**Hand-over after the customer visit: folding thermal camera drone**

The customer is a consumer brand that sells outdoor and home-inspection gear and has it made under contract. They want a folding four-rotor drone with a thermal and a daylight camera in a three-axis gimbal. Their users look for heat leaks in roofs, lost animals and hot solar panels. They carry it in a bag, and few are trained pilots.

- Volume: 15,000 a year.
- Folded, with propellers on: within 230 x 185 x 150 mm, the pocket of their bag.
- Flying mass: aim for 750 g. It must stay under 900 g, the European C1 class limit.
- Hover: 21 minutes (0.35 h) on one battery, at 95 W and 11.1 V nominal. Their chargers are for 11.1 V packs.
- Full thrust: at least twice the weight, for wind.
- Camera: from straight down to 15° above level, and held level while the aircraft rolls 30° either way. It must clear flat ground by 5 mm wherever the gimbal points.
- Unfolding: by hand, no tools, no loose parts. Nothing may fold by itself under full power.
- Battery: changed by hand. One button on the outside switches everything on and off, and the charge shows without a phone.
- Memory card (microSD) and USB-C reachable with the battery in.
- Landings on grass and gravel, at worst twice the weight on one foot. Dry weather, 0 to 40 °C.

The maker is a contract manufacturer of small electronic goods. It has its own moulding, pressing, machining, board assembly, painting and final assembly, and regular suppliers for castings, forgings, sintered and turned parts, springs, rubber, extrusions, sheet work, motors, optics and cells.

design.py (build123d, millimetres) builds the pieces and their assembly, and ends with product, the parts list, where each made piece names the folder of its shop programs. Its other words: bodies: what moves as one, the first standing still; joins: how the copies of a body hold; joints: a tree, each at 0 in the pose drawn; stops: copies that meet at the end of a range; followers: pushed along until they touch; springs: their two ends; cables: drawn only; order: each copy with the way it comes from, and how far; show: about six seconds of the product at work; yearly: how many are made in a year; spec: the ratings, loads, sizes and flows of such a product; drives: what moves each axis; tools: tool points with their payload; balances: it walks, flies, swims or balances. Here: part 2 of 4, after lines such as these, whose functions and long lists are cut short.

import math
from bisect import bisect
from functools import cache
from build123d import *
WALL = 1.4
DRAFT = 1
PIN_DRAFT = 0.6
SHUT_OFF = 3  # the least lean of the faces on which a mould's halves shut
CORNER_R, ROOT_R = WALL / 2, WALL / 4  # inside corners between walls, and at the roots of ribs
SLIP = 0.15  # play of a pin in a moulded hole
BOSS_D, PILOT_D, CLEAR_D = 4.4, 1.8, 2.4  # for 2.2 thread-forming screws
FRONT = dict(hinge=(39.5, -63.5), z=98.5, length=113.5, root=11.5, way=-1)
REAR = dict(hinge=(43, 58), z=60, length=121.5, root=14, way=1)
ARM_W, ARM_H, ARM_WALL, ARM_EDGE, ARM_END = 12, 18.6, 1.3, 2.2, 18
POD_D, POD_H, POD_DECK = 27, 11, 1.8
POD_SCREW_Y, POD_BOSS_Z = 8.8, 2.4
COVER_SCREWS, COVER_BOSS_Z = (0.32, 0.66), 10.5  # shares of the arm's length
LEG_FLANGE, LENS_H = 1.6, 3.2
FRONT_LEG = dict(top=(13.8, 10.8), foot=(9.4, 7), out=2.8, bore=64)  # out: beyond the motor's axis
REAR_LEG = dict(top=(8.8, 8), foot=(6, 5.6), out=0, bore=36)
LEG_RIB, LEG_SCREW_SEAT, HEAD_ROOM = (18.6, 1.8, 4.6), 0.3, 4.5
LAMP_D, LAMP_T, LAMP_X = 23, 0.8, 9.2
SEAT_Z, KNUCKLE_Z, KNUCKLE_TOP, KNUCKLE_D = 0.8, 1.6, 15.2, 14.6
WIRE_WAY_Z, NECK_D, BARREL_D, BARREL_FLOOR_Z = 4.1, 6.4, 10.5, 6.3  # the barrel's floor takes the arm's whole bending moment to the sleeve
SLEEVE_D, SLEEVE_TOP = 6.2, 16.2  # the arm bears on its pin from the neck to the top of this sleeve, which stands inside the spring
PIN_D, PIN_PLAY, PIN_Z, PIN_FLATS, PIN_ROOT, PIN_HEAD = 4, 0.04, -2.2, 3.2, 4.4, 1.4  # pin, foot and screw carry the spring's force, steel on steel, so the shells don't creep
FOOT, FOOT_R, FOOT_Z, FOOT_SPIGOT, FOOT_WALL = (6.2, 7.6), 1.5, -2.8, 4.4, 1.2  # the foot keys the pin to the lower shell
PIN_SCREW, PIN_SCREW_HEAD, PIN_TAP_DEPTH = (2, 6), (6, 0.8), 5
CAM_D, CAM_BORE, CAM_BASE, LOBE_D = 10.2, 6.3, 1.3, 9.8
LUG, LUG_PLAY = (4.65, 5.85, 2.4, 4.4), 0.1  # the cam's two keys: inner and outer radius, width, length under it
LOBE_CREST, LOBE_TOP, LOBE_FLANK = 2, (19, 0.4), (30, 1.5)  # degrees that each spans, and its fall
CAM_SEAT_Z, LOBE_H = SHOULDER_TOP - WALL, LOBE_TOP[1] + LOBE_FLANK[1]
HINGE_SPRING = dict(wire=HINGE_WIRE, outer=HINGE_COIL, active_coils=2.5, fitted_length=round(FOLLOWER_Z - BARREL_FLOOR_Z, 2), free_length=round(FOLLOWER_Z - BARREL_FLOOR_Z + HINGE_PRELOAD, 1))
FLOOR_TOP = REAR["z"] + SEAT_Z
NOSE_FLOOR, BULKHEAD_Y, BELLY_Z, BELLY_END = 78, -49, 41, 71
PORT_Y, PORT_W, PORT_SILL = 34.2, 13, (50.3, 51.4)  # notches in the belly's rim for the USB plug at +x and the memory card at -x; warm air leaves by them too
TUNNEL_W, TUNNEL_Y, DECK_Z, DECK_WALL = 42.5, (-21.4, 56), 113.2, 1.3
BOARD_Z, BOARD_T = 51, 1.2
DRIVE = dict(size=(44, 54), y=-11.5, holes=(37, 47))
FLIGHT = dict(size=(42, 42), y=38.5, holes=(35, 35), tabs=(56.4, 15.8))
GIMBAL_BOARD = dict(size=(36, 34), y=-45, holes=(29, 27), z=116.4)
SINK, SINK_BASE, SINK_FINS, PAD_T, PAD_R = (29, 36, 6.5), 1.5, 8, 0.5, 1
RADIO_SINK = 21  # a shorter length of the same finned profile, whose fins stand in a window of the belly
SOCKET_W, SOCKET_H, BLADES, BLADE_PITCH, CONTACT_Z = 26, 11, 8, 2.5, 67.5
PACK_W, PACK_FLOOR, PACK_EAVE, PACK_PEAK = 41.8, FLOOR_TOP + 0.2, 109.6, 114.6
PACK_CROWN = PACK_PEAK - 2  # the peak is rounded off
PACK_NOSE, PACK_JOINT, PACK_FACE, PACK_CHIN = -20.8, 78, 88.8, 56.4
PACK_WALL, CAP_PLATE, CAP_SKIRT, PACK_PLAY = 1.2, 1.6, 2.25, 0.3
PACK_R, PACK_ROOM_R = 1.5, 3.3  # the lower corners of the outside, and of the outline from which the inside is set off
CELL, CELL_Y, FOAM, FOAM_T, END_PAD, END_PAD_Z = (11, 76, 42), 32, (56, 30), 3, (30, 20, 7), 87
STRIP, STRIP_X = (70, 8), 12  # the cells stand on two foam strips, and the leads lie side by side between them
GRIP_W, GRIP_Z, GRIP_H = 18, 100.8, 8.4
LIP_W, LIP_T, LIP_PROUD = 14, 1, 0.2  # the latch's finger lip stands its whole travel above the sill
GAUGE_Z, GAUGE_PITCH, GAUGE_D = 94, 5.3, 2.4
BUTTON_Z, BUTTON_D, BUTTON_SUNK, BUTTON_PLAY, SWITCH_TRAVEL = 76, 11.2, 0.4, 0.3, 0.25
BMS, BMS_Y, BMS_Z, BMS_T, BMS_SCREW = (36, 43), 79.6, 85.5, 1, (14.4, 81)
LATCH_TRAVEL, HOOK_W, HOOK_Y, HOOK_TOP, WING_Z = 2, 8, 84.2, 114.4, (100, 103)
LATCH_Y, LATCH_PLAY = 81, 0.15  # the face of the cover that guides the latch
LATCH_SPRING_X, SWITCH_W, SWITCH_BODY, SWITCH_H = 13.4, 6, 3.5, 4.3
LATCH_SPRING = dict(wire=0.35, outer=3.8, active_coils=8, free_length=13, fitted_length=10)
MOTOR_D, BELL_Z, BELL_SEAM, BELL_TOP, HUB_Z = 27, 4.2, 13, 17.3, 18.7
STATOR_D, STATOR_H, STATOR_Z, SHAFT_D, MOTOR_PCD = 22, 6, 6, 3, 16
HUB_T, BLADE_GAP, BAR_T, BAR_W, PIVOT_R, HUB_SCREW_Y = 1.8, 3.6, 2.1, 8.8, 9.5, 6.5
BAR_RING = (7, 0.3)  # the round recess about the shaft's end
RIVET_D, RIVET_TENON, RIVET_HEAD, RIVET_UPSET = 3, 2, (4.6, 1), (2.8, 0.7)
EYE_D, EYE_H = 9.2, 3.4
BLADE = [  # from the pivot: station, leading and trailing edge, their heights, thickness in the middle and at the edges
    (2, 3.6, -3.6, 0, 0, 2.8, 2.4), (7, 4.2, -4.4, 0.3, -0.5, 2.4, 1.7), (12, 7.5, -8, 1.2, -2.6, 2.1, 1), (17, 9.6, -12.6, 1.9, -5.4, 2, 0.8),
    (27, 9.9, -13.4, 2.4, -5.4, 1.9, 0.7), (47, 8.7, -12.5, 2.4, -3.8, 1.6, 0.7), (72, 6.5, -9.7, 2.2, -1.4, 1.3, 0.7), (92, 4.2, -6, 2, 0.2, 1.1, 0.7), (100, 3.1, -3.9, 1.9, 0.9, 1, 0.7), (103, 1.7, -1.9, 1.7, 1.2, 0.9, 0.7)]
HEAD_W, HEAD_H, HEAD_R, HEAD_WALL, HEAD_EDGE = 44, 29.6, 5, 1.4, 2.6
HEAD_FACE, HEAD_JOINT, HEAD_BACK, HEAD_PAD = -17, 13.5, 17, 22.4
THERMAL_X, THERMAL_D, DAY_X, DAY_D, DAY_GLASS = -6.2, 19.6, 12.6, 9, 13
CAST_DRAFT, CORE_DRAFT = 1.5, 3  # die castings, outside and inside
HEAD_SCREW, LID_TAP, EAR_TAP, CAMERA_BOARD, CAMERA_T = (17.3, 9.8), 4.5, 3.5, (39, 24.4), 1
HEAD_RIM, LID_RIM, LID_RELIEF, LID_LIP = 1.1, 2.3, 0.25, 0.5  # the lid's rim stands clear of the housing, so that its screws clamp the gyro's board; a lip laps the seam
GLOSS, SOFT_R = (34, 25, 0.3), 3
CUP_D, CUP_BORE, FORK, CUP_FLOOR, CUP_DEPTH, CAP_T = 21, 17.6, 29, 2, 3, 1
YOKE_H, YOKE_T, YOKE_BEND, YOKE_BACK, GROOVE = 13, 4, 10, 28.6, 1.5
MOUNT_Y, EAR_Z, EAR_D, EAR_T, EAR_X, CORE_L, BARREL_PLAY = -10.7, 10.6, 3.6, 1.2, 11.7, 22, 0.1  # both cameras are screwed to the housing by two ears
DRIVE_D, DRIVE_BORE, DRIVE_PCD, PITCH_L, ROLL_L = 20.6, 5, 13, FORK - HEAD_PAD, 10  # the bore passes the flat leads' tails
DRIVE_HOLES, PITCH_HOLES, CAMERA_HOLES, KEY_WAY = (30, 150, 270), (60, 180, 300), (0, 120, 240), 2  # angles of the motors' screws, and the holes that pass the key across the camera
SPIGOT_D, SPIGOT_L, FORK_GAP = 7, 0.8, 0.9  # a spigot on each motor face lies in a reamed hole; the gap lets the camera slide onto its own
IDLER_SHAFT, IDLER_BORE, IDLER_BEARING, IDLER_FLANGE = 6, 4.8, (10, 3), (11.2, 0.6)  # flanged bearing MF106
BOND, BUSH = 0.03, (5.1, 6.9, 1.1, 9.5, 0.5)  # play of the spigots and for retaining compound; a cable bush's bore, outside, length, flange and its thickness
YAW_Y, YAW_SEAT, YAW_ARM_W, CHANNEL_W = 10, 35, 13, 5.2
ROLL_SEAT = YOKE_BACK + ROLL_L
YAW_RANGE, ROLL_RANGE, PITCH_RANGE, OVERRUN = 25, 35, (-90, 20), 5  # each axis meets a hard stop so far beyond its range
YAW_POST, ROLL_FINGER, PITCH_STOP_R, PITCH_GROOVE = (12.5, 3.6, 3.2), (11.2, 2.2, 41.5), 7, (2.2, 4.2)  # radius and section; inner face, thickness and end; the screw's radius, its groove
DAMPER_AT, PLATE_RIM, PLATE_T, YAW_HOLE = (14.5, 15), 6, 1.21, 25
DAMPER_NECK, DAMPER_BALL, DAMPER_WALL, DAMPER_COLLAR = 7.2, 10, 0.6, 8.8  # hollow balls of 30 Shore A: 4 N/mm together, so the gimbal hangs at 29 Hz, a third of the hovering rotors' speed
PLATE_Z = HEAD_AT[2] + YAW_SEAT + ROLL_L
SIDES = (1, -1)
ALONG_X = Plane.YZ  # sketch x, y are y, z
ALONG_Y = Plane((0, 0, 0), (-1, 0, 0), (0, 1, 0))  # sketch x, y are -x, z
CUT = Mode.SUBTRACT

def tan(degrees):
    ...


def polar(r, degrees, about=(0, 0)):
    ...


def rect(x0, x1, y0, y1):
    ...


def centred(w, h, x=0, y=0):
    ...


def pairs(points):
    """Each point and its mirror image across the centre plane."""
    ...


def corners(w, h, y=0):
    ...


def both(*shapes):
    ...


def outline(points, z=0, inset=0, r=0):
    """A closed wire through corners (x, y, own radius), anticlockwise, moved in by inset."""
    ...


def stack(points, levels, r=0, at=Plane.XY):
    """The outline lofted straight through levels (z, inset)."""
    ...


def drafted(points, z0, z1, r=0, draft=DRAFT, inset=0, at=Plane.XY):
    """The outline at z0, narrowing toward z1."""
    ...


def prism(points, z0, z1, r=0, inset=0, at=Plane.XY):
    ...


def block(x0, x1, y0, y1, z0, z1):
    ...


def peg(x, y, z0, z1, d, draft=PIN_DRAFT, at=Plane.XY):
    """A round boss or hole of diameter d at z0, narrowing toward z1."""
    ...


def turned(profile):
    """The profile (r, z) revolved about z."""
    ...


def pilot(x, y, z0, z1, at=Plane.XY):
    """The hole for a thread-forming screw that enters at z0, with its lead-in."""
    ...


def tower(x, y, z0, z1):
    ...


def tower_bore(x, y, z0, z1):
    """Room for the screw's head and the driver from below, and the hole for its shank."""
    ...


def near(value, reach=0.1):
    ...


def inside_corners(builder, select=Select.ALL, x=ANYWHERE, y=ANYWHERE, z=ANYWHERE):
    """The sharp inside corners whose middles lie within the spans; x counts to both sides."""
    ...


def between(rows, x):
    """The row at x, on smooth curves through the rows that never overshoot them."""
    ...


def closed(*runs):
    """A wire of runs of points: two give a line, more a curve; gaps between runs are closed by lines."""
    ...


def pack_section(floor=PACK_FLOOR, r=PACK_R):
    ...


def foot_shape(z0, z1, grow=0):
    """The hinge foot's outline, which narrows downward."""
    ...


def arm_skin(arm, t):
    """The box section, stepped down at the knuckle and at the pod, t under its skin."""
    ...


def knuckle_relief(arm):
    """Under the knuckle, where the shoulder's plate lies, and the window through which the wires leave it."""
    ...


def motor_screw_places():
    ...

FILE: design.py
def arm_piece(arm, reamed=True):
    length, deck = arm["length"], POD_H - POD_DECK
    with BuildPart() as piece:
        add([arm_skin(arm, 0), peg(0, 0, 0, KNUCKLE_TOP, KNUCKLE_D, DRAFT), peg(length, 0, 0, POD_H, POD_D, DRAFT)])
        fillet(inside_corners(piece, x=near(arm["root"])), CORNER_R)
        fillet(inside_corners(piece, x=(length - ARM_END, length), z=(0, deck)), CORNER_R)
        add([arm_skin(arm, ARM_WALL), peg(length, 0, -1, deck, POD_D - 2 * WALL, DRAFT), *knuckle_relief(arm)], mode=CUT)
        add(drafted(rect(1, 12, -ARM_W / 2, ARM_W / 2), 0, WIRE_WAY_Z, inset=ARM_WALL), mode=CUT)
        fillet(inside_corners(piece, x=(0, arm["root"] + 3), z=(WIRE_WAY_Z - 0.1, ARM_H)), CORNER_R)
        fillet(inside_corners(piece, z=(deck - 0.1, deck + 1)) + inside_corners(piece, x=near(length - ARM_END, 2)), CORNER_R)
        keyways = drafted(centred(2 * (LUG[1] + 0.2), LUG[2] + 2 * LUG_PLAY), KNUCKLE_TOP, BARREL_FLOOR_Z, 0.3, PIN_DRAFT)
        add([peg(0, 0, KNUCKLE_TOP, BARREL_FLOOR_Z, BARREL_D), keyways], mode=CUT)
        add([peg(0, 0, WIRE_WAY_Z + 0.3, KNUCKLE_Z, NECK_D, DRAFT), peg(0, 0, BARREL_FLOOR_Z, SLEEVE_TOP, SLEEVE_D)])
        fillet(inside_corners(piece, Select.NEW, z=near(WIRE_WAY_Z)), CORNER_R)
        fillet([edge for edge in inside_corners(piece, z=near(BARREL_FLOOR_Z)) if edge.is_closed], ROOT_R)  # the sleeve's root
        bore = peg(0, 0, KNUCKLE_Z, SLEEVE_TOP, PIN_D, 0) if reamed else peg(0, 0, SLEEVE_TOP, KNUCKLE_Z, PIN_D - 0.2)
        add([bore, peg(0, 0, SLEEVE_TOP, SLEEVE_TOP - 0.5, PIN_D + 0.5, 45)], mode=CUT)
        for share in COVER_SCREWS:
            add(peg(share * length, 0, COVER_BOSS_Z, ARM_H - 1, BOSS_D, -PIN_DRAFT))
            fillet(inside_corners(piece, Select.NEW), ROOT_R)
            add(pilot(share * length, 0, COVER_BOSS_Z, ARM_H - ARM_WALL), mode=CUT)
        for side in SIDES:  # bosses for the leg, tied to the wall
            y = side * POD_SCREW_Y
            add([peg(length, y, POD_BOSS_Z, deck + 0.3, BOSS_D, -PIN_DRAFT), drafted(centred(1.3, 3.4, length, y + side * 2.1), deck + 0.3, POD_BOSS_Z)])
            add(pilot(length, y, POD_BOSS_Z, deck), mode=CUT)
        with BuildSketch(Plane((length, 0, deck))):  # the motor's screws, shaft end and leads
            with Locations(*motor_screw_places()):
                Circle(1.1)
            Circle(3.5)
            with Locations((-8.6, 0)):
                RectangleRounded(5.4, 4, 1.2)
        extrude(amount=POD_DECK + 0.5, mode=CUT)
    return piece.part


def make_front_arm(reamed=True):
    return arm_piece(FRONT, reamed)


def make_rear_arm(reamed=True):
    return arm_piece(REAR, reamed)


def arm_cover(arm):
    length, half = arm["length"], ARM_W / 2 - ARM_WALL - 0.12
    with BuildPart() as cover:
        add(drafted(rect(arm["root"] + 0.6, length - POD_D / 2 + 0.8, -half, half), 0, 1.2, r=0.8))
        for share in COVER_SCREWS:
            add(tower(share * length, 0, 0.5, COVER_BOSS_Z))
            add(tower_bore(share * length, 0, 0, COVER_BOSS_Z), mode=CUT)
    return cover.part


def make_front_arm_cover():
    return arm_cover(FRONT)


def make_rear_arm_cover():
    return arm_cover(REAR)


def cam_lobes():
    """Two lobes that stand on z = 0; their flanks are screw faces."""
    def slope(z0, wide, span, fall):
        sector = lambda half, z: Wire.make_polygon([(*polar(r, angle), z) for r, angle in ((1, -half), (9, -half), (9, half), (1, half))])
        return Solid.make_loft([sector(wide, z0), sector(wide - span, z0 + fall)], ruled=True)

    shoulder = LOBE_CREST + LOBE_TOP[0]
    ring = turned(rect(CAM_BORE / 2, LOBE_D / 2, 0, LOBE_H))
    lobe = slope(0, shoulder + LOBE_FLANK[0], *LOBE_FLANK).fuse(slope(LOBE_FLANK[1], shoulder, *LOBE_TOP)).intersect(ring)[0]
    return [lobe, lobe.rotate(Axis.Z, 180)]


def make_hinge_cam():  # it slides on the arm's sleeve, keyed to the barrel
    inner, outer, width, length = LUG
    with BuildPart() as cam:
        add(turned(rect(CAM_BORE / 2, CAM_D / 2, 0, CAM_BASE)))
        add([lobe.translate((0, 0, CAM_BASE)) for lobe in cam_lobes()])
        with PolarLocations(0, 2):
            add(stack(rect(inner, outer, -width / 2, width / 2), [(CAM_BASE / 2, 0), (0, 0), (0.5 - length, 0.04), (-length, 0.25)]))
    return cam.part


def beside_flats(z0, z1, grow=0):
    return [block(*sorted((side * (PIN_FLATS / 2 + grow), side * PIN_D)), -PIN_D, PIN_D, z0, z1) for side in SIDES]


def make_hinge_pin(finished=True):  # its head is the fixed cam
    r, neck, head = (PIN_D - PIN_PLAY) / 2, SLEEVE_TOP + 0.2, CAM_SEAT_Z - PIN_HEAD
    shank = [(r, PIN_Z + 0.3), (r, neck)] if finished else [(r + 0.04, PIN_Z + 0.34)]
    with BuildPart() as pin:
        add(turned([(0, PIN_Z), (r - 0.3, PIN_Z), *shank, (PIN_ROOT / 2, neck), (PIN_ROOT / 2 + 0.02, head), (CAM_D / 2, head), (CAM_D / 2, CAM_SEAT_Z - 0.3), (CAM_D / 2 - 0.3, CAM_SEAT_Z), (0, CAM_SEAT_Z)]))
        add([lobe.moved(Location((0, 0, head), (180, 0, 0))) for lobe in cam_lobes()])
        add(beside_flats(PIN_Z, KNUCKLE_Z + 0.1), mode=CUT)
        add(block(-CAM_D, CAM_D, CAM_D / 2 - 0.4, CAM_D, head, CAM_SEAT_Z), mode=CUT)  # a flat sinks the gate's scar
        if finished:
            add(peg(0, 0, PIN_Z, PIN_Z + PIN_TAP_DEPTH + 1, PIN_SCREW[0], 0), mode=CUT)
    return pin.part


def make_hinge_foot():  # the pin's flats enter it before the spring is loaded; the arm's neck runs on its top
    socket = peg(0, 0, PIN_Z, KNUCKLE_Z, PIN_D + 0.1, 0).cut(*beside_flats(PIN_Z, KNUCKLE_Z, 0.03))
    with BuildPart() as foot:
        add([foot_shape(KNUCKLE_Z, FOOT_Z), peg(0, 0, FOOT_Z, FOOT_Z - FOOT_WALL, FOOT_SPIGOT, 0)])
        add([socket, peg(0, 0, KNUCKLE_Z, KNUCKLE_Z - 0.7, PIN_D + 0.5, 45), peg(0, 0, PIN_Z, FOOT_Z - FOOT_WALL, PIN_SCREW[0] + 0.2, 0)], mode=CUT)
    return foot.part


def coil(sizes):
    with BuildPart() as spring:
        with BuildSketch():
            Circle(sizes["outer"] / 2)
            Circle(sizes["outer"] / 2 - sizes["wire"], mode=CUT)
        extrude(amount=sizes["fitted_length"])
    return spring.part


def make_hinge_spring():
    return coil(HINGE_SPRING)


def leg_section(leg, drop, z, t=0):
    share = (-z - LEG_FLANGE) / (drop - LEG_FLANGE)
    w, d = (a + (b - a) * share for a, b in zip(leg["top"], leg["foot"]))
    return outline(centred(w, d, leg["out"]), z, t, 0.36 * d)


def leg_piece(leg, drop, seat, stiffeners):
    """seat: the height of its spigot and screw bosses in the pod."""
    ring, web = POD_D / 2 - WALL - SLIP, -leg["bore"]
    sole, sole_r = centred(*leg["foot"], leg["out"]), 0.36 * leg["foot"][1]
    with BuildPart() as piece:
        add(turned([(0, -LEG_FLANGE), (POD_D / 2 - 0.3, -LEG_FLANGE), (POD_D / 2 - 0.1, -0.3), (POD_D / 2 - 0.4, 0), (ring, 0), (ring - 0.05, seat - 0.4), (ring - 0.4, seat),
                    (ring - 1.1, seat), (ring - 1.2, 0), (0, 0)]))
        add([Solid.make_loft([leg_section(leg, drop, -LEG_FLANGE), outline(sole, 0.8 - drop, 0, sole_r)], ruled=True), stack(sole, [(0.8 - drop, 0), (-drop, 0.45)], sole_r), *stiffeners])
        add(Solid.make_loft([leg_section(leg, drop, z, WALL) for z in (1, web)], ruled=True), mode=CUT)  # cored from both ends
        add(drafted(sole, -drop - 1, web - WALL, sole_r, PIN_DRAFT, 1.2), mode=CUT)
        for y in (POD_SCREW_Y, -POD_SCREW_Y):
            add(peg(0, y, -0.3, seat, HEAD_ROOM + 1.5, DRAFT))
            add(peg(0, y, -LEG_FLANGE, seat, CLEAR_D, 0), mode=CUT)
    return piece.part


def make_front_leg():
    length, thick, high = LEG_RIB
    ribs = [drafted(centred(length, thick, 0, side * FRONT_LEG["top"][1] / 2), -0.3, high) for side in SIDES]
    with BuildPart() as leg:
        add(leg_piece(FRONT_LEG, FRONT["z"], POD_BOSS_Z, ribs))
        add([peg(0, side * POD_SCREW_Y, -LEG_FLANGE, LEG_SCREW_SEAT, HEAD_ROOM, DRAFT) for side in SIDES], mode=CUT)
    return leg.part


def make_rear_leg():
    cone = peg(0, 0, -LEG_FLANGE, -LEG_FLANGE - LENS_H + 1.4, POD_D - 5.5, 65)  # under the lens
    with BuildPart() as leg:
        add(leg_piece(REAR_LEG, REAR["z"], POD_BOSS_Z - LAMP_T, [cone]))
        with BuildSketch(Plane.XY.offset(-LEG_FLANGE)):
            with Locations((0, POD_SCREW_Y), (0, -POD_SCREW_Y)):
                Circle(HEAD_ROOM / 2)
        extrude(amount=-LENS_H, mode=CUT)
        with BuildSketch():
            with Locations((LAMP_X, 0), (-LAMP_X, 0)):  # windows for the lamps
                RectangleRounded(2.4, 4.4, 0.8)
        extrude(amount=-LEG_FLANGE - LENS_H, mode=CUT)
    return leg.part


def make_lamp_lens():
    top, low, r = -LEG_FLANGE, -LEG_FLANGE - LENS_H, POD_D / 2 - 0.6
    width, depth = REAR_LEG["top"]
    with BuildPart() as lens:
        add(turned([(0, low), (r - 1.6, low), (r - 0.2, low + 1.4), (r, top), (r - 1.2, top), (r - 1.4, low + 1.9), (r - 1.8, low + 1.1), (0, low + 1.1)]))
        with BuildSketch(Plane.XY.offset(low)):
            RectangleRounded(width + 0.2, depth + 0.2, 0.36 * depth)
            with Locations((0, POD_SCREW_Y), (0, -POD_SCREW_Y)):  # the leg comes off with its lens on
                Circle(HEAD_ROOM / 2)
        extrude(amount=LENS_H, mode=CUT)
    return lens.part


# ======================================================================== propellers
def blade_sections():
    """Each station's camber line, from leading to trailing edge, with half the thickness at its three points."""
    first, last = BLADE[0][0], BLADE[-1][0]
    for i in range(35):
        s = first + (last - first) * i / 34
        lead, trail, z_lead, z_trail, thick, edge = between(BLADE, s)
        camber = 0.055 * max(lead - trail - 8, 0)
        yield s, [(lead, z_lead, edge / 2), ((lead + trail) / 2, (z_lead + z_trail) / 2 + camber, thick / 2), (trail, z_trail, edge / 2)]


def make_blade_ccw():
    with BuildPart() as blade:
        add(Solid.make_loft([closed([(s, y, z + t) for y, z, t in line], [(s, y, z - t) for y, z, t in line[::-1]]) for s, line in blade_sections()]))
        add(turned([(0, -EYE_H / 2), (EYE_D / 2 - 0.1, -EYE_H / 2), (EYE_D / 2, 0), (EYE_D / 2 - 0.1, EYE_H / 2), (0, EYE_H / 2)]))
        Hole(RIVET_D / 2 + 0.1, depth=EYE_H)
    return blade.part


def make_blade_cw():
    with BuildPart() as blade:
        add(make_blade_ccw().mirror(Plane.XZ))
    return blade.part


def make_hub():
    lozenge = [(PIVOT_R + 10.6, 0, 4.2), (0, HUB_SCREW_Y + 3.4, 4), (-PIVOT_R - 10.6, 0, 4.2), (0, -HUB_SCREW_Y - 3.4, 4)]
    with BuildPart() as hub:
        add(drafted(lozenge, 0, HUB_T))
        add(drafted(centred(7.6, 7), HUB_T - 0.3, HUB_T + BLADE_GAP, r=2.6))
        with Locations((PIVOT_R, 0), (-PIVOT_R, 0)):
            Hole((RIVET_D + SLIP) / 2, depth=10)
        Hole(SHAFT_D / 2 + 0.05, depth=10)
        with Locations((0, HUB_SCREW_Y), (0, -HUB_SCREW_Y)):
            Hole(1.1, depth=10)
        add(peg(0, 0, 0, 0.4, SHAFT_D + 0.8, 45), mode=CUT)
    return hub.part


def make_hub_bar():
    with BuildPart() as bar:
        add(stack(centred(2 * PIVOT_R + BAR_W, BAR_W), [(0, 0), (BAR_T - 0.4, 0.05), (BAR_T, 0.4)], BAR_W / 2 - 0.6))
        with Locations((PIVOT_R, 0, BAR_T), (-PIVOT_R, 0, BAR_T)):
            CounterBoreHole((RIVET_TENON + SLIP) / 2, RIVET_UPSET[0] / 2, RIVET_UPSET[1])
        with Locations((0, 0, BAR_T)):
            CounterBoreHole(SHAFT_D / 2 + 0.1, BAR_RING[0] / 2, BAR_RING[1])
        with Locations((0, 0, BAR_T - BAR_RING[1])):
            CounterSinkHole(SHAFT_D / 2 + 0.1, SHAFT_D / 2 + 0.7, counter_sink_angle=120)
    return bar.part


def rivet_profile(upset=True):
    shoulder, (head_d, head_h), (end_d, end_h) = HUB_T + BLADE_GAP, RIVET_HEAD, RIVET_UPSET
    top = shoulder + BAR_T
    blank = top - end_h + end_h * (end_d / RIVET_TENON) ** 2
    end = [(RIVET_TENON / 2, top - end_h), (end_d / 2, top - end_h), (end_d / 2, top), (0, top)] if upset else [(RIVET_TENON / 2, blank), (0, blank)]
    return [(0, -head_h), (head_d / 2 - 0.3, -head_h), (head_d / 2, 0.3 - head_h), (head_d / 2, 0), (RIVET_D / 2, 0), (RIVET_D / 2, shoulder), (RIVET_TENON / 2, shoulder), *end]


def make_blade_rivet():
    with BuildPart() as rivet:
        add(turned(rivet_profile()))
    return rivet.part


# ======================================================================== rotor motor, bought
def make_motor_base():
    r = MOTOR_D / 2 - 0.15
    with BuildPart() as base:
        add(turned([(2.6, 0), (r, 0), (r, 1.3), (r - 1.2, 1.3), (r - 1.2, 2.4), (r, 2.4), (r, 3.3), (4.7, 3.3), (4.7, 14.2), (4, 14.2), (4, 11.2), (3.2, 11.2), (3.2, 4.6), (4, 4.6), (4, 1.6), (2.6, 1.6)]))
        with BuildSketch():
            with Locations(*motor_screw_places()):
                Circle(1)
            with PolarLocations(8.6, 3, 60):
                RectangleRounded(5, 4.6, 1.2)
        extrude(amount=3.3, mode=CUT)
    return base.part


def make_motor_stator():
    with BuildPart() as stator:
        with BuildSketch(Plane.XY.offset(STATOR_Z)):
            Circle(STATOR_D / 2)
            Circle(STATOR_D / 2 - 0.8, mode=CUT)
            with PolarLocations(STATOR_D / 2, 12, 15):
                Rectangle(3, 1.3, mode=CUT)
            Circle(5.9)
            Circle(4.7, mode=CUT)
            with PolarLocations(8.1, 12):
                Rectangle(4.8, 1.4)
        extrude(amount=STATOR_H)
    return stator.part


def make_motor_windings():
    with BuildPart() as windings:
        with PolarLocations(0, 12):
            add(stack(centred(3, STATOR_H + 2.6, 0, STATOR_Z + STATOR_H / 2), [(6, 0), (9.8, -0.5)], 1.2, ALONG_X))
        add(turned([(5, STATOR_Z - 1.2), (6.4, STATOR_Z - 1.2), (6.4, STATOR_Z - 0.1), (5, STATOR_Z - 0.1)]))
        with PolarLocations(0, 12):
            add(block(5.5, 11, -0.7, 0.7, STATOR_Z, STATOR_Z + STATOR_H), mode=CUT)
    return windings.part

def make_motor_shaft():
    r, top = SHAFT_D / 2, HUB_Z + HUB_T + BLADE_GAP + BAR_T - BAR_RING[1]
    with BuildPart() as shaft:
        add(turned([(0, 0.5), (2.3, 0.5), (2.3, 1.4), (r, 1.4), (r, top - 0.3), (r - 0.3, top), (0, top)]))
    return shaft.part


def make_motor_bell():
    r = MOTOR_D / 2
    with BuildPart() as bell:
        add(turned([(0, 14.3), (2.3, 14.3), (2.3, 15.4), (r - 0.9, 15.4), (r - 0.9, BELL_Z), (r - 0.2, BELL_Z), (r, BELL_Z + 0.2),
                    (r, BELL_SEAM - 0.15), (r - 0.15, BELL_SEAM), (r, BELL_SEAM + 0.15), (r, BELL_TOP - 0.6), (r - 0.6, BELL_TOP), (0, BELL_TOP)]))
        with BuildSketch(Plane.XY.offset(15)) as windows:
            Circle(r - 2.4)
            Circle(5, mode=CUT)
            Rectangle(5.4, MOTOR_D, mode=CUT)
            Rectangle(MOTOR_D, 2.6, mode=CUT)
            fillet(windows.vertices(), 0.8)
        extrude(amount=3, mode=CUT)
        with BuildSketch(Plane.XY.offset(BELL_TOP)):
            Circle(4.2)
            SlotCenterToCenter(2 * HUB_SCREW_Y, 4.6, rotation=90)
        extrude(amount=HUB_Z - BELL_TOP)
        with Locations((0, HUB_SCREW_Y, HUB_Z), (0, -HUB_SCREW_Y, HUB_Z)):
            Hole(1, depth=4.2)
        Hole(SHAFT_D / 2, depth=HUB_Z)
    return bell.part


def make_motor_magnets():
    with BuildPart() as magnets:
        with BuildSketch(Plane.XY.offset(STATOR_Z - 0.5)):
            Circle(MOTOR_D / 2 - 0.9)
            Circle(STATOR_D / 2 + 0.25, mode=CUT)
            with PolarLocations(STATOR_D / 2 + 0.6, 14):
                Rectangle(1.6, 1, mode=CUT)
        extrude(amount=STATOR_H + 1)
    return magnets.part


def make_motor_bearing():
    with BuildPart() as bearing:
        add(turned([(1.52, 0), (2.1, 0), (2.1, 0.2), (3.4, 0.2), (3.4, 0), (4, 0), (4, 3), (3.4, 3), (3.4, 2.8), (2.1, 2.8), (2.1, 3), (1.52, 3)]))
    return bearing.part


# ======================================================================== gimbal: origin in the middle of the pitch axis
def drive_holes(angles=DRIVE_HOLES):
    return [polar(DRIVE_PCD / 2, angle) for angle in angles]


def drive_face(angles=DRIVE_HOLES):
    """The holes of a motor's seat: x, y, d."""
    return [(0, 0, SPIGOT_D)] + [(*p, 1.8) for p in drive_holes(angles)]


def head_section():
    return centred(HEAD_W, HEAD_H)


def head_screw_places():
    return corners(2 * HEAD_SCREW[0], 2 * HEAD_SCREW[1])


def camera_ears():
    """The thermal core's two screws, then the daylight camera's: x, z."""
    return [(-EAR_X, EAR_Z), (2 * THERMAL_X + EAR_X, -EAR_Z), (EAR_X, EAR_Z), (EAR_X, -EAR_Z)]


def pitch_groove():
    """The ring round the idler bearing in which the yoke's stop screw runs between two ribs."""
    (width, depth), face = PITCH_GROOVE, FORK - FORK_GAP
    inner, outer, lean = PITCH_STOP_R - width / 2, PITCH_STOP_R + width / 2, depth * tan(CORE_DRAFT) / 2
    ring = turned([(0, face), (0, face - IDLER_FLANGE[1]), (inner, face - IDLER_FLANGE[1]), (inner + 2 * lean, face - depth), (outer - lean, face - depth), (outer + lean, face)])
    ribs = [drafted(rect(inner - 0.3, outer + 1, *sorted((way * 0.7, way * 2.7))), face - depth, face - IDLER_FLANGE[1], draft=CORE_DRAFT).rotate(Axis.Z, 180 + limit + way * OVERRUN)
            for limit, way in zip(PITCH_RANGE, (-1, 1))]
    return ALONG_X * ring.cut(*ribs)


def head_room(grow=0):
    """The inside of the camera housing, with its four corner posts."""
    x, z = HEAD_W / 2 - HEAD_WALL, HEAD_H / 2 - HEAD_WALL
    a, b = HEAD_SCREW[0] - 1.7, HEAD_SCREW[1] - 1.7
    cross = [(a, -z, 1.4), (a, -b, 1.7), (x, -b, 1.3), (x, b, 1.3), (a, b, 1.7), (a, z, 1.4)]
    cross += [(-p[0], -p[1], p[2]) for p in cross]
    return drafted(cross, HEAD_JOINT + 1, HEAD_FACE + 1.8 - grow, draft=1.9, inset=-grow, at=ALONG_Y)


def make_camera_housing(drilled=True):
    lean = (HEAD_JOINT - HEAD_FACE - HEAD_EDGE) * tan(DRAFT)
    with BuildPart() as housing:
        levels = [(HEAD_JOINT, 0), (HEAD_FACE + HEAD_EDGE + 0.8, lean), (HEAD_FACE + 1.4, lean + 0.6), (HEAD_FACE + 0.3, lean + HEAD_EDGE - 0.9), (HEAD_FACE, lean + HEAD_EDGE - 0.2)]
        add(Solid.make_loft([ALONG_Y * outline(head_section(), y, inset, HEAD_R + 0.8 * inset) for y, inset in levels], ruled=True))
        add([peg(0, 0, -HEAD_PAD, 1 - HEAD_W / 2, DRIVE_D - 2, -CORE_DRAFT, ALONG_X), peg(0, 0, FORK - FORK_GAP, HEAD_W / 2 - 1, DRIVE_D - 0.2, -CAST_DRAFT, ALONG_X)])
        add([head_room(), drafted(head_section(), HEAD_JOINT, HEAD_JOINT - CAMERA_T, HEAD_R, CORE_DRAFT, HEAD_RIM, ALONG_Y), pitch_groove()], mode=CUT)
        for x, z in camera_ears():  # the cameras' bosses, tied to the wall and the corner posts
            across = sorted((-x + math.copysign(2.2, x), -x - math.copysign(5.2 if abs(x) == EAR_X else 2.2, x)))
            add(drafted(rect(*across, *sorted((math.copysign(EAR_Z - 2.2, z), math.copysign(EAR_Z + 2.7, z)))), HEAD_FACE + 1.6, MOUNT_Y, 1.4, CORE_DRAFT, at=ALONG_Y))
        barrel = peg(-THERMAL_X, 0, MOUNT_Y, HEAD_FACE - 1, THERMAL_D + (BARREL_PLAY if drilled else -0.2), 0 if drilled else CORE_DRAFT, ALONG_Y)
        add([barrel, peg(-DAY_X, 0, HEAD_FACE + 2, HEAD_FACE - 1, DAY_D + 0.5, CORE_DRAFT, ALONG_Y), peg(-DAY_X, 0, HEAD_FACE, HEAD_FACE + 0.6, DAY_GLASS + 0.2, CORE_DRAFT, ALONG_Y)], mode=CUT)
        add(peg(0, 0, FORK, HEAD_W / 2 - 3, IDLER_BEARING[0] + (BOND if drilled else -0.3), 0 if drilled else CORE_DRAFT, ALONG_X), mode=CUT)
        if drilled:  # the bearing's seat and the motor's are reamed in line
            add([peg(y, z, -HEAD_PAD, 3 - HEAD_W / 2, d, 0, ALONG_X) for y, z, d in drive_face(CAMERA_HOLES)], mode=CUT)
            add([peg(y, z, FORK, HEAD_W / 2 - 3, KEY_WAY, 0, ALONG_X) for y, z in drive_holes(CAMERA_HOLES)], mode=CUT)
            add([peg(x, z, HEAD_JOINT, HEAD_JOINT - 7, 1.6, 0, ALONG_Y) for x, z in head_screw_places()], mode=CUT)
            add([peg(-x, z, MOUNT_Y, MOUNT_Y - EAR_TAP - 0.9, 1.6, 0, ALONG_Y) for x, z in camera_ears()], mode=CUT)
    return housing.part


def make_camera_lid(drilled=True):
    with BuildPart() as lid:
        add(stack(head_section(), [(HEAD_JOINT + LID_RELIEF, 0), (HEAD_BACK - 1.4, 0.1), (HEAD_BACK, 1.4)], HEAD_R, ALONG_Y))
        add(drafted(head_section(), HEAD_JOINT + LID_RELIEF, HEAD_JOINT - LID_LIP, HEAD_R, CORE_DRAFT, HEAD_RIM + SLIP, ALONG_Y))
        add(drafted(head_section(), HEAD_JOINT, HEAD_JOINT - LID_LIP, HEAD_R, -7, LID_RIM, ALONG_Y), mode=CUT)
        a, b = HEAD_SCREW[0] - 3.2, HEAD_SCREW[1] - 3.2
        x, z = HEAD_W / 2 - LID_RIM, HEAD_H / 2 - LID_RIM
        cross = [(a, -z, 1), (a, -b, 3), (x, -b, 1), (x, b, 1), (a, b, 3), (a, z, 1)]
        add(drafted(cross + [(-p[0], -p[1], p[2]) for p in cross], HEAD_JOINT, HEAD_BACK - HEAD_WALL, draft=7, at=ALONG_Y), mode=CUT)
        for x, z in head_screw_places():
            add(peg(x, z, HEAD_BACK, HEAD_BACK - 1.6, 3.7, 7, ALONG_Y), mode=CUT)
            if drilled:
                add(peg(x, z, HEAD_BACK, HEAD_JOINT, 1.8, 0, ALONG_Y), mode=CUT)
    return lid.part


def make_gloss_plate():
    with BuildPart() as plate:
        with BuildSketch():
            RectangleRounded(*GLOSS[:2], SOFT_R)
        extrude(amount=GLOSS[2])
    return plate.part


def ears(axis_x, front, screws):
    """The flange of a camera that lies along z from its front."""
    places = [(axis_x - x, z) for x, z in screws]
    with BuildPart() as flange:
        with BuildSketch(Plane.XY.offset(MOUNT_Y - front)):
            SlotCenterPoint(tuple((a + b) / 2 for a, b in zip(*places)), places[0], EAR_D)
            with Locations(*places):
                Circle(0.9, mode=CUT)
        extrude(amount=EAR_T)
    return flange.part


def make_thermal_core():
    """Along z from the front of its lens barrel."""
    r, front = THERMAL_D / 2, HEAD_FACE + 0.5
    with BuildPart() as core:
        add(turned([(0, 4), (4.8, 4), (4.8, 3.15), (4.3, 2.85), (4.3, 2.6), (5.8, 2.6), (5.8, 1.9), (6.8, 1.9), (6.8, 1.2), (7.6, 1.2), (7.6, 0), (r - 0.8, 0), (r - 0.8, 0.4), (r, 0.4), (r, 4.6), (6.5, 5.6), (6.5, 8), (0, 8)]))
        with PolarLocations(8.3, 3, 210):
            Box(2, 1.3, 1.2, mode=CUT)
        add([block(-7.5, 7.5, -7.5, 7.5, MOUNT_Y - front + 0.2, CORE_L), ears(THERMAL_X, front, camera_ears()[:2])])
    return core.part


def make_thermal_lens():
    with BuildPart() as lens:
        with BuildSketch(Plane.XZ):
            with BuildLine():
                Polyline((0, 1.8), (0, 4), (4.7, 4), (4.7, 3.2))
                ThreePointArc((4.7, 3.2), (2.4, 2.15), (0, 1.8))
            make_face()
        revolve(axis=Axis.Z)
    return lens.part


def make_daylight_module():
    """Along z from the front of its M8 lens."""
    with BuildPart() as module:
        add(turned([(0, 0.3), (1.4, 0.5), (2.6, 0.1), (3.2, 0.3), (3.4, 0), (DAY_D / 2, 0), (DAY_D / 2, 1.4), (0, 1.4)]))
        add([block(-5, 5, -5, 5, 1.4, 7), block(-5.5, 5.5, -5.5, 5.5, 7, 8), ears(DAY_X, HEAD_FACE + 0.6, camera_ears()[2:])])
    return module.part


def make_cover_glass():
    with BuildPart() as glass:
        Cylinder(DAY_GLASS / 2, 0.5, align=(Align.CENTER, Align.CENTER, Align.MIN))
    return glass.part


def yoke_plan(half):
    """A band along the middle of the yoke's two arms and its back."""
    x, y = FORK + 0.5 + YOKE_T / 2, YOKE_BACK - 0.1 - YOKE_T / 2
    mitre = half * tan(22.5)
    outer = [(x + half, 6.5, 0), (x + half, y - YOKE_BEND + mitre, 4 + half), (x - YOKE_BEND + mitre, y + half, 4 + half)]
    inner = [(x - YOKE_BEND - mitre, y - half, 4 - half), (x - half, y - YOKE_BEND - mitre, 4 - half), (x - half, 6.5, 0)]
    flip = lambda points: [(-p[0], *p[1:]) for p in points[::-1]]
    return outer + flip(outer) + flip(inner) + inner


def yoke_groove():
    """It stops short on both sides of the lowest screw."""
    return drafted(yoke_plan(GROOVE / 2), 0.2, -CUP_D / 2 - 1, draft=-1.6).cut(drafted(centred(5, 12, 0, YOKE_BACK), 1, -CUP_D / 2 - 2, draft=CORE_DRAFT))


def make_yoke(drilled=True):
    outer, lean = FORK + CUP_FLOOR + CUP_DEPTH, YOKE_H / 2 * tan(CAST_DRAFT)
    inner, thick, end = ROLL_FINGER
    stop = math.radians(ROLL_RANGE + OVERRUN)
    high, front = (inner * math.cos(stop) - YAW_ARM_W / 2) / math.sin(stop) + 0.2, YOKE_BACK - YOKE_T - 0.4
    with BuildPart() as yoke:
        add(stack(yoke_plan(YOKE_T / 2 + 0.3), [(-YOKE_H / 2, lean), (0, 0), (YOKE_H / 2, lean)]))
        add([peg(0, 0, side * FORK, side * outer, CUP_D, 0, ALONG_X) for side in SIDES])
        add([prism(centred(17, 10.6), YOKE_BACK - 0.6, YOKE_BACK + 0.4, 2, at=ALONG_Y), drafted(rect(-2.4, 2.4, front + lean, YOKE_BACK), 0.3 - YOKE_H / 2, -DRIVE_PCD / 2 - 2, draft=CAST_DRAFT)])
        add(block(-CUP_D / 2, CUP_D / 2, YOKE_BACK, YOKE_BACK + 2, -10, 10), mode=CUT)
        add(both(stack(rect(inner, inner + thick, YOKE_BACK - 0.6, end), [(z, abs(z) * tan(CAST_DRAFT)) for z in (-high, 0, high)])))  # these fingers meet the yaw arm's sides
        add([peg(0, 0, side * outer, side * (FORK + CUP_FLOOR), CUP_BORE, 5, ALONG_X) for side in SIDES], mode=CUT)
        add(yoke_groove(), mode=CUT)  # the leads' way
        if drilled:  # the motor's seat and the idler shaft's are reamed in line
            add([peg(0, 0, FORK, outer, IDLER_SHAFT, 0, ALONG_X), peg(-PITCH_STOP_R, 0, FORK, outer, 1.6, 0, ALONG_X)], mode=CUT)
            add([peg(y, z, -outer, -FORK, d, 0, ALONG_X) for y, z, d in drive_face(PITCH_HOLES)], mode=CUT)
            add([peg(x, z, YOKE_BACK + 1, YOKE_BACK - 6, d, 0, ALONG_Y) for x, z, d in drive_face()], mode=CUT)
        else:  # stock on the fork's two faces, drafted from the parting
            roof = prism([(FORK - 0.3, -12), (FORK + 1, -12), (FORK + 1, 12), (FORK - 0.3, 12), (FORK - 0.3 - 12 * tan(CAST_DRAFT), 0)], -12, 12, at=Plane.XZ)
            add(both(roof.intersect(peg(0, 0, FORK - 1, FORK, CUP_D, 0, ALONG_X))[0]))
    return yoke.part


def make_yaw_arm(drilled=True):
    back, under, half = ROLL_SEAT + CUP_FLOOR + CUP_DEPTH, YAW_SEAT - CUP_FLOOR - CUP_DEPTH, CHANNEL_W / 2
    with BuildPart() as arm:
        add([peg(0, 0, back, ROLL_SEAT, CUP_D, 2, ALONG_Y), drafted(rect(-YAW_ARM_W / 2, YAW_ARM_W / 2, 5, under + 1), back, ROLL_SEAT, draft=2, at=ALONG_Y)])
        add([peg(0, YAW_Y, under, YAW_SEAT, CUP_D, 2), drafted(rect(-YAW_ARM_W / 2 - 0.2, YAW_ARM_W / 2 + 0.2, YAW_Y, back + 0.1), under, YAW_SEAT, r=0.8, draft=2)])
        add([peg(0, 0, back, back - CUP_DEPTH, CUP_BORE, 5, ALONG_Y), peg(0, YAW_Y, under, under + CUP_DEPTH, CUP_BORE, 5)], mode=CUT)
        add([drafted(rect(-half, half, YAW_Y, back + 2), under, under + CUP_DEPTH, draft=5), drafted(rect(-half - 0.1, half + 0.1, 0, under + CUP_DEPTH + 0.2), back + 0.2, back - CUP_DEPTH, draft=5, at=ALONG_Y)], mode=CUT)
        add(drafted(centred(*YAW_POST[1:], 0, YAW_Y + YAW_POST[0]), YAW_SEAT, YAW_SEAT + ROLL_L + PLATE_T, 0.8, CAST_DRAFT))  # it runs in the damper plate's slot
        if drilled:
            add([peg(x, z, back, ROLL_SEAT, d, 0, ALONG_Y) for x, z, d in drive_face()], mode=CUT)
            add([peg(x, YAW_Y + y, under, YAW_SEAT, d, 0) for x, y, d in drive_face()], mode=CUT)
    return arm.part


def make_gimbal_cap():
    r, spigot = CUP_D / 2, CUP_BORE / 2 - 0.15
    with BuildPart() as cap:
        add(turned([(0, 0), (spigot - 1.2, 0), (spigot - 1.1, -0.8), (spigot - 0.3, -0.8), (spigot, -0.5), (spigot, 0), (r, 0), (r, CAP_T - 0.4), (r - 0.4, CAP_T), (0, CAP_T)]))
    return cap.part


def idler_shaft_profile():
    """From the face of its flange; it is bonded into the yoke, and its end slides in the bearing."""
    r, bore, length = (IDLER_SHAFT - BOND) / 2, IDLER_BORE / 2, CUP_FLOOR + FORK_GAP + IDLER_BEARING[1] + 0.5
    return [(bore, -length), (r - 0.2, -length), (r, 0.5 - length), (r, 0), (r + 0.8, 0), (r + 0.8, 0.7), (bore + 0.3, 0.7), (bore, 0.4)]


def make_idler_shaft():
    with BuildPart() as shaft:
        add(turned(idler_shaft_profile()))
    return shaft.part


def make_idler_outer_ring():
    r, width, flange, step = IDLER_BEARING[0] / 2, IDLER_BEARING[1], IDLER_FLANGE[0] / 2, IDLER_BEARING[1] - IDLER_FLANGE[1]
    with BuildPart() as ring:
        add(turned([(r - 0.6, 0), (r, 0), (r, step), (flange, step), (flange, width), (r - 0.6, width), (r - 0.6, width - 0.2), (r - 1.35, width - 0.2), (r - 1.35, 0.2), (r - 0.6, 0.2)]))
    return ring.part


def make_idler_inner_ring():
    with BuildPart() as ring:
        add(turned(rect(IDLER_SHAFT / 2, IDLER_SHAFT / 2 + 0.6, 0, IDLER_BEARING[1])))
    return ring.part


def make_gimbal_motor_base():
    """All three gimbal motors: the fixed face is z = 0."""
    r, bore, spigot = DRIVE_D / 2, DRIVE_BORE / 2, (SPIGOT_D - BOND) / 2
    with BuildPart() as base:
        add(turned([(bore, -SPIGOT_L), (spigot - 0.3, -SPIGOT_L), (spigot, 0.3 - SPIGOT_L), (spigot, 0), (r - 0.6, 0), (r - 0.6, 0.7), (r - 1.7, 0.7), (r - 1.7, 2.6), (bore + 0.55, 2.6), (bore + 0.55, 0.2), (bore, 0.2)]))
        with Locations(*drive_holes()):
            Hole(0.8, depth=3)
    return base.part


def gimbal_windings(length):
    with BuildPart() as windings:
        with BuildSketch(Plane.XY.offset(2.6)):
            Circle(DRIVE_D / 2 - 1.6)
            with PolarLocations(7.2, 9, 10):
                Rectangle(5, 0.9, mode=CUT)
            Circle(DRIVE_BORE / 2 + 0.55, mode=CUT)
        extrude(amount=length - 5.4)
    return windings.part


def gimbal_rotor(length):
    r, bore, spigot, top = DRIVE_D / 2, DRIVE_BORE / 2, (SPIGOT_D - BOND) / 2, length + SPIGOT_L
    with BuildPart() as rotor:
        add(turned([(bore, 0.4), (bore + 0.5, 0.4), (bore + 0.5, length - 2.6), (r - 1.4, length - 2.6), (r - 1.4, 0.9), (r, 0.9), (r, length - 0.2), (r - 0.2, length),
                    (spigot, length), (spigot, top - 0.3), (spigot - 0.3, top), (bore, top)]))
        with Locations(*[(x, y, length) for x, y in drive_holes()]):
            Hole(0.8, depth=2.7)
    return rotor.part


def make_pitch_motor_windings():
    return gimbal_windings(PITCH_L)


def make_pitch_motor_rotor():
    return gimbal_rotor(PITCH_L)


def make_roll_motor_windings():
    return gimbal_windings(ROLL_L)


def make_roll_motor_rotor():
    return gimbal_rotor(ROLL_L)


def damper_plate_outline():
    return [(*p, PLATE_RIM) for p in corners(2 * (DAMPER_AT[0] + PLATE_RIM), 2 * (DAMPER_AT[1] + PLATE_RIM))]


def damper_plate_holes():
    return [(x, y, d + 0.1 * (d == SPIGOT_D)) for x, y, d in drive_face()] + [(*p, DAMPER_NECK) for p in corners(2 * DAMPER_AT[0], 2 * DAMPER_AT[1])]


def yaw_slot():
    """About the yaw axis; the post's sides meet its two ends."""
    radius, width, depth = YAW_POST
    half, angle = width / 2 - ROLL_L * tan(CAST_DRAFT), 90 - YAW_RANGE - OVERRUN
    near, far = (polar(half, angle - 90, polar(radius + way * (depth / 2 + 0.4), angle)) for way in (-1, 1))
    return [(*near, 0.6), (*far, 0.6), (0, radius + depth + 1, 10), (-far[0], far[1], 0.6), (-near[0], near[1], 0.6), (0, radius - depth / 2 + 0.2, 6)]


def make_damper_plate():
    with BuildPart() as plate:
        add(prism(damper_plate_outline(), 0, PLATE_T))
        add(prism(yaw_slot(), 0, PLATE_T), mode=CUT)
        for x, y, d in damper_plate_holes():
            with Locations((x, y)):
                Hole(d / 2, depth=3)
    return plate.part


def damper_room(above=0):
    """The damper's inside, as a turned solid; the mould's core runs on above it."""
    bore, top, collar = DAMPER_NECK / 2 - DAMPER_WALL, PLATE_Z - NOSE_FLOOR, DAMPER_WALL + 0.25
    with BuildPart() as room:
        with BuildSketch(Plane.XZ):
            with BuildLine():
                Polyline((bore, WALL + collar), (bore, -1.3), (0, -1.3), (0, top + PLATE_T + 1.3 + above), (bore, top + PLATE_T + 1.3 + above), (bore, top - collar))
                ThreePointArc((bore, top - collar), (DAMPER_BALL / 2 - DAMPER_WALL, (top + WALL) / 2), (bore, WALL + collar))
            make_face()
        revolve(axis=Axis.Z)
    return room.part


def make_damper():
    neck, collar, top, t = DAMPER_NECK / 2, DAMPER_COLLAR / 2, PLATE_Z - NOSE_FLOOR, DAMPER_WALL
    with BuildPart() as damper:
        with BuildSketch(Plane.XZ):
            with BuildLine():
                Polyline((neck + 0.3, WALL + t), (collar, WALL + t - 0.15), (collar, WALL), (neck, WALL), (neck, 0), (collar, 0), (collar, -0.4), (neck, -1.3), (0, -1.3), (0, top + PLATE_T + 1.3),
                         (neck, top + PLATE_T + 1.3), (collar, top + PLATE_T + 0.4), (collar, top + PLATE_T), (neck, top + PLATE_T), (neck, top), (collar, top), (collar, top - t + 0.15), (neck + 0.3, top - t))
                ThreePointArc((neck + 0.3, top - t), (DAMPER_BALL / 2, (top + WALL) / 2), (neck + 0.3, WALL + t))
            make_face()
        revolve(axis=Axis.Z)
        add(damper_room(), mode=CUT)
    return damper.part


# ======================================================================== battery
def pack_room(t):
    return drafted(pack_section(r=PACK_ROOM_R if t else PACK_R), PACK_JOINT + t, PACK_NOSE + t, draft=PIN_DRAFT, inset=t - t * tan(PIN_DRAFT), at=ALONG_Y)


def plug_section():
    return centred(BLADES * BLADE_PITCH + 3, 7.6, 0, CONTACT_Z)


def make_battery_case():
    with BuildPart() as case:
        add(pack_room(0))
        add(pack_room(PACK_WALL), mode=CUT)
        fillet(inside_corners(case), CORNER_R)
        add(prism(plug_section(), PACK_NOSE - 1, PACK_NOSE + 3, 0.6, -0.05, ALONG_Y), mode=CUT)
    return case.part


def grip_shape(y0, y1, inset=0, draft=DRAFT):
    """The half-round finger hole, narrowing from y0 to y1."""
    def wire(y, less):
        a, low, top = GRIP_W / 2 - less, GRIP_Z + less, GRIP_Z + GRIP_H - less
        return Wire([Edge.make_line((-a, y, low), (a, y, low)), Edge.make_three_point_arc((a, y, low), (0, y, top), (-a, y, low))])

    return Solid.make_loft([wire(y0, inset), wire(y1, inset + abs(y1 - y0) * tan(draft))], ruled=True)


def button_shape(y0, y1, grow):
    return peg(0, BUTTON_Z, y0, y1, BUTTON_D + 2 * grow, 0, ALONG_Y)


def gauge_places():
    return [((i - 1.5) * GAUGE_PITCH, GAUGE_Z) for i in range(4)]


def hook_notch():
    half = HOOK_W / 2
    return drafted(rect(-half - 0.25, half + 0.25, PACK_EAVE - 2, PACK_PEAK + 2), HOOK_Y + 0.2, PACK_JOINT - 4, draft=-SHUT_OFF, at=ALONG_Y)


def make_battery_cap():
    inside, spring_floor = PACK_FACE - CAP_PLATE, WING_Z[0] - LATCH_SPRING["fitted_length"]
    x0, x1 = LATCH_SPRING_X - 2.2, LATCH_SPRING_X + 2.2
    frame = [(x0 - 1.2, spring_floor - 1.2), (x1 + 1.2, spring_floor - 1.2), (x1 + 1.2, WING_Z[1] + 1.2), (x0 - 0.6, WING_Z[1] + 1.2), (x0 - 0.6, WING_Z[1]), (x1, WING_Z[1]),
             (x1, spring_floor), (x0, spring_floor), (x0, WING_Z[0] - LATCH_TRAVEL), (x0 - 1.2, WING_Z[0] - LATCH_TRAVEL)]
    with BuildPart() as cap:
        add(Solid.make_loft([ALONG_Y * outline(pack_section(PACK_FLOOR + rise), y, inset) for y, rise, inset in ((PACK_JOINT, 0.12, 0), (inside, -0.12, 0.12))], ruled=True))
        add(stack(pack_section(PACK_CHIN), [(inside, 0.12), (PACK_FACE - 0.4, 0.15), (PACK_FACE, 0.5)], at=ALONG_Y))
        add(drafted(pack_section(r=PACK_ROOM_R), PACK_JOINT, PACK_JOINT - 1.5, inset=PACK_WALL + 0.05, at=ALONG_Y))  # the tongue that locates it for welding
        add([drafted(pack_section(r=PACK_ROOM_R), PACK_JOINT - 2, inside, draft=PIN_DRAFT, inset=CAP_SKIRT, at=ALONG_Y), hook_notch()], mode=CUT)
        fillet(inside_corners(cap, y=near(inside)), CORNER_R)
        add(both(stack(frame, [(LATCH_Y, 0), (inside, -0.07)], at=ALONG_Y)))  # spring pockets, with the latch's two stops
        fillet(inside_corners(cap, x=near(LATCH_SPRING_X, 4), y=(LATCH_Y, PACK_FACE)), ROOT_R)
        for x, z in pairs([BMS_SCREW]):
            add(peg(x, z, BMS_Y, inside, BOSS_D, -DRAFT, ALONG_Y))
            fillet(inside_corners(cap, x=near(abs(x), BOSS_D / 2 + 0.5), z=near(z, BOSS_D)), ROOT_R)
            add(pilot(x, z, BMS_Y, inside, ALONG_Y), mode=CUT)
        add([grip_shape(PACK_FACE, inside, -0.3, 10), button_shape(inside, PACK_FACE, 0.2), *[peg(x, z, inside, PACK_FACE, GAUGE_D, 0, ALONG_Y) for x, z in gauge_places()]], mode=CUT)
        add(peg(0, BUTTON_Z, PACK_FACE, PACK_FACE - 0.5, BUTTON_D + 1.2, 45, ALONG_Y), mode=CUT)
    return cap.part


def latch_pocket(y0, y1, inset):
    """The finger's room above the lip."""
    floor = GRIP_Z + LATCH_TRAVEL + 0.1 + LIP_T + inset - 0.2
    return grip_shape(y0, y1, inset, 3).intersect(drafted(centred(40, 40, 0, floor + 20), y0, y1, at=ALONG_Y))[0]


def make_latch():
    front, back, half = LATCH_Y + LATCH_PLAY, PACK_FACE - CAP_PLATE - LATCH_PLAY, GRIP_W / 2 + 1.1
    tip, top, lip = LATCH_SPRING_X + 1.9, GRIP_Z + GRIP_H + 0.8, GRIP_Z + LATCH_TRAVEL + 0.1
    body = [(-tip, WING_Z[0]), (tip, WING_Z[0]), (tip, WING_Z[1] - 0.05), (half, WING_Z[1] - 0.05), (half - 1.2, top - 4), (HOOK_W / 2 + 0.6, top)]
    body += [(-x, z) for x, z in body[:1:-1]]
    with BuildPart() as latch:
        add(stack(body, [(back, ROOT_R), (back - ROOT_R, 0), (front, 0.06)], at=ALONG_Y))  # the bevel clears the cap's rounded corners
        add(prism([(front, top - 1), (HOOK_Y, top - 1), (HOOK_Y, HOOK_TOP), (HOOK_Y - 0.6, HOOK_TOP), (front, HOOK_TOP - 2.2)], -HOOK_W / 2, HOOK_W / 2, at=ALONG_X))  # the hook and its lead-in
        add(drafted(rect(-LIP_W / 2, LIP_W / 2, lip, lip + LIP_T), back, PACK_FACE + LIP_PROUD, 0.4, at=ALONG_Y))
        add(latch_pocket(back, front + 2, 0.2), mode=CUT)
        add(drafted(rect(-LIP_W / 2, LIP_W / 2, WING_Z[0] + 1.2, lip - 0.2), front, back - 1.5, 0.5, at=ALONG_Y), mode=CUT)  # cored from behind
    return latch.part


def make_latch_cover():  # it guides the latch, shuts the springs in and closes the hook's notch over the board
    floor, front, half = WING_Z[0] - LATCH_SPRING["fitted_length"] - 1.2, LATCH_Y - PACK_WALL, HOOK_W / 2 + 0.3
    inset = CAP_SKIRT + 0.15
    with BuildPart() as cover:
        add(drafted(pack_section(floor - inset), LATCH_Y, front, inset=inset, at=ALONG_Y))
        add(drafted(rect(-half, half, PACK_EAVE - 0.3, PACK_CROWN - 0.1), LATCH_Y, PACK_JOINT + 0.05, 0.3, at=ALONG_Y))  # this tongue takes the pack's pull to the case
        add(prism(centred(3 * GAUGE_PITCH + 4.6, 20, 0, GAUGE_Z - 7), front, LATCH_Y, 1.5, at=ALONG_Y), mode=CUT)
    return cover.part


def make_latch_spring():
    return coil(LATCH_SPRING)


def make_power_button():
    inside = PACK_FACE - CAP_PLATE
    with BuildPart() as button:
        add([button_shape(inside, PACK_FACE - BUTTON_SUNK, 0), button_shape(inside - 1, inside, 1.1), peg(0, BUTTON_Z, inside - 1, BMS_Y + SWITCH_H + BUTTON_PLAY, 3.2, DRAFT, ALONG_Y)])
        chamfer(button.edges().group_by(Axis.Y)[-1], 0.35)
    return button.part


def make_light_guide():
    inside = PACK_FACE - CAP_PLATE
    with BuildPart() as guide:
        add(drafted(centred(3 * GAUGE_PITCH + 3.4, 3.6, 0, GAUGE_Z), inside, inside - 1.4, r=1, at=ALONG_Y))
        for x, z in gauge_places():
            add([peg(x, z, inside, PACK_FACE, GAUGE_D - SLIP, 0, ALONG_Y), peg(x, z, inside - 1, BMS_Y + 1.4, GAUGE_D, DRAFT, ALONG_Y)])
    return guide.part


def make_switch_body():
    with BuildPart() as body:
        add(block(-SWITCH_W / 2, SWITCH_W / 2, -SWITCH_W / 2, SWITCH_W / 2, 0, SWITCH_BODY))
        add([block(-4.5, 4.5, y - 0.35, y + 0.35, 0, 0.3) for y in (-2.25, 2.25)])
        add(peg(0, 0, SWITCH_BODY, SWITCH_BODY - 1.3, 3.7, 0), mode=CUT)
    return body.part


def make_switch_plunger():
    with BuildPart() as plunger:
        add(peg(0, 0, SWITCH_BODY - 0.8, SWITCH_H, 3.5, 0))
    return plunger.part


def make_cell():
    with BuildPart() as cell:
        Box(*CELL, align=(Align.CENTER, Align.CENTER, Align.MIN))
        fillet(cell.edges().filter_by(Axis.Y), 2)
    return cell.part


def die_cut(size, thickness, r=SOFT_R):
    with BuildPart() as pad:
        with BuildSketch():
            RectangleRounded(*size, r)
        extrude(amount=thickness)
    return pad.part


def make_foam_pad():
    return die_cut(FOAM, FOAM_T)


def make_foam_strip():
    return die_cut(STRIP, FOAM_T)


def make_end_pad():
    return die_cut(END_PAD[:2], END_PAD[2])


def blade_contacts(y0, y1, grow=0):
    return [block(x - 0.3 - grow, x + 0.3 + grow, y0, y1, CONTACT_Z - 2.2 - 6 * grow, CONTACT_Z + 2.2 + 6 * grow) for x in ((i - (BLADES - 1) / 2) * BLADE_PITCH for i in range(BLADES))]


def make_battery_plug():
    with BuildPart() as plug:
        add([prism(plug_section(), PACK_NOSE, PACK_NOSE + 9, 0.6, at=ALONG_Y), prism(centred(BLADES * BLADE_PITCH, 4, 0, CONTACT_Z + 4), PACK_NOSE + PACK_WALL, PACK_NOSE + 3, at=ALONG_Y)])
        add(blade_contacts(PACK_NOSE, PACK_NOSE + 7, 0.05), mode=CUT)
    return plug.part


def make_battery_socket():
    half, top, wall = SOCKET_W / 2, FLOOR_TOP + SOCKET_H, TUNNEL_Y[0] - 0.4
    with BuildPart() as socket:
        add(block(-half, half, wall - 7, PACK_NOSE, FLOOR_TOP, top))
        add([block(-half - 2, half + 2, wall, PACK_NOSE, FLOOR_TOP, top - 1), block(-half - 2, half + 2, wall - 2.8, wall - DECK_WALL - 0.4, FLOOR_TOP, top - 1)])
        add(blade_contacts(PACK_NOSE, PACK_NOSE + 6))
    return socket.part


# ======================================================================== boards and modules
def circuit_board(size, thickness, holes, hole_d=CLEAR_D, r=2):
    with BuildPart() as board:
        with BuildSketch():
            RectangleRounded(*size, r)
            with Locations(*holes):
                Circle(hole_d / 2, mode=CUT)
        extrude(amount=thickness)
    return board.part


def make_drive_board():
    return circuit_board(DRIVE["size"], BOARD_T, corners(*DRIVE["holes"]))


def make_flight_board():
    """Two tabs carry the USB socket and the card slot out to the belly's sides."""
    with BuildPart() as board:
        with BuildSketch() as plan:
            Rectangle(*FLIGHT["size"])
            with Locations((0, PORT_Y - FLIGHT["y"])):
                Rectangle(*FLIGHT["tabs"])
            fillet(plan.vertices(), 1)
            with Locations(*corners(*FLIGHT["holes"])):
                Circle(CLEAR_D / 2, mode=CUT)
        extrude(amount=BOARD_T)
    return board.part


def make_gimbal_board():
    return circuit_board(GIMBAL_BOARD["size"], BOARD_T, corners(*GIMBAL_BOARD["holes"]))


def make_camera_board():
    return circuit_board(CAMERA_BOARD, CAMERA_T, head_screw_places(), 1.8, HEAD_R / 2)


def make_battery_board():
    return circuit_board(BMS, BMS_T, pairs([(BMS_SCREW[0], BMS_SCREW[1] - BMS_Z)]))


def make_lamp_board():
    with BuildPart() as board:
        with BuildSketch():
            Circle(LAMP_D / 2)
            Circle(1.6, mode=CUT)
            with Locations((0, POD_SCREW_Y), (0, -POD_SCREW_Y)):
                Circle(CLEAR_D / 2, mode=CUT)
        extrude(amount=LAMP_T)
    return board.part

def sink_section():
    width, _, high = SINK
    pitch = (width - 1.2) / (SINK_FINS - 1)
    points = [(width / 2, 0), (-width / 2, 0)]
    for i in range(SINK_FINS):
        x = -width / 2 + i * pitch
        points += [(x, -SINK_BASE)] * (i > 0) + [(x, -high), (x + 1.2, -high)] + [(x + 1.2, -SINK_BASE)] * (i < SINK_FINS - 1)
    return points


def make_heat_sink():
    with BuildPart() as sink:
        add(prism(sink_section(), -SINK[1] / 2, SINK[1] / 2, at=ALONG_Y))
    return sink.part


def make_radio_sink():
    with BuildPart() as sink:
        add(prism(sink_section(), -RADIO_SINK / 2, RADIO_SINK / 2, at=ALONG_Y))
    return sink.part


def make_thermal_pad():
    return die_cut(SINK[:2], PAD_T, PAD_R)
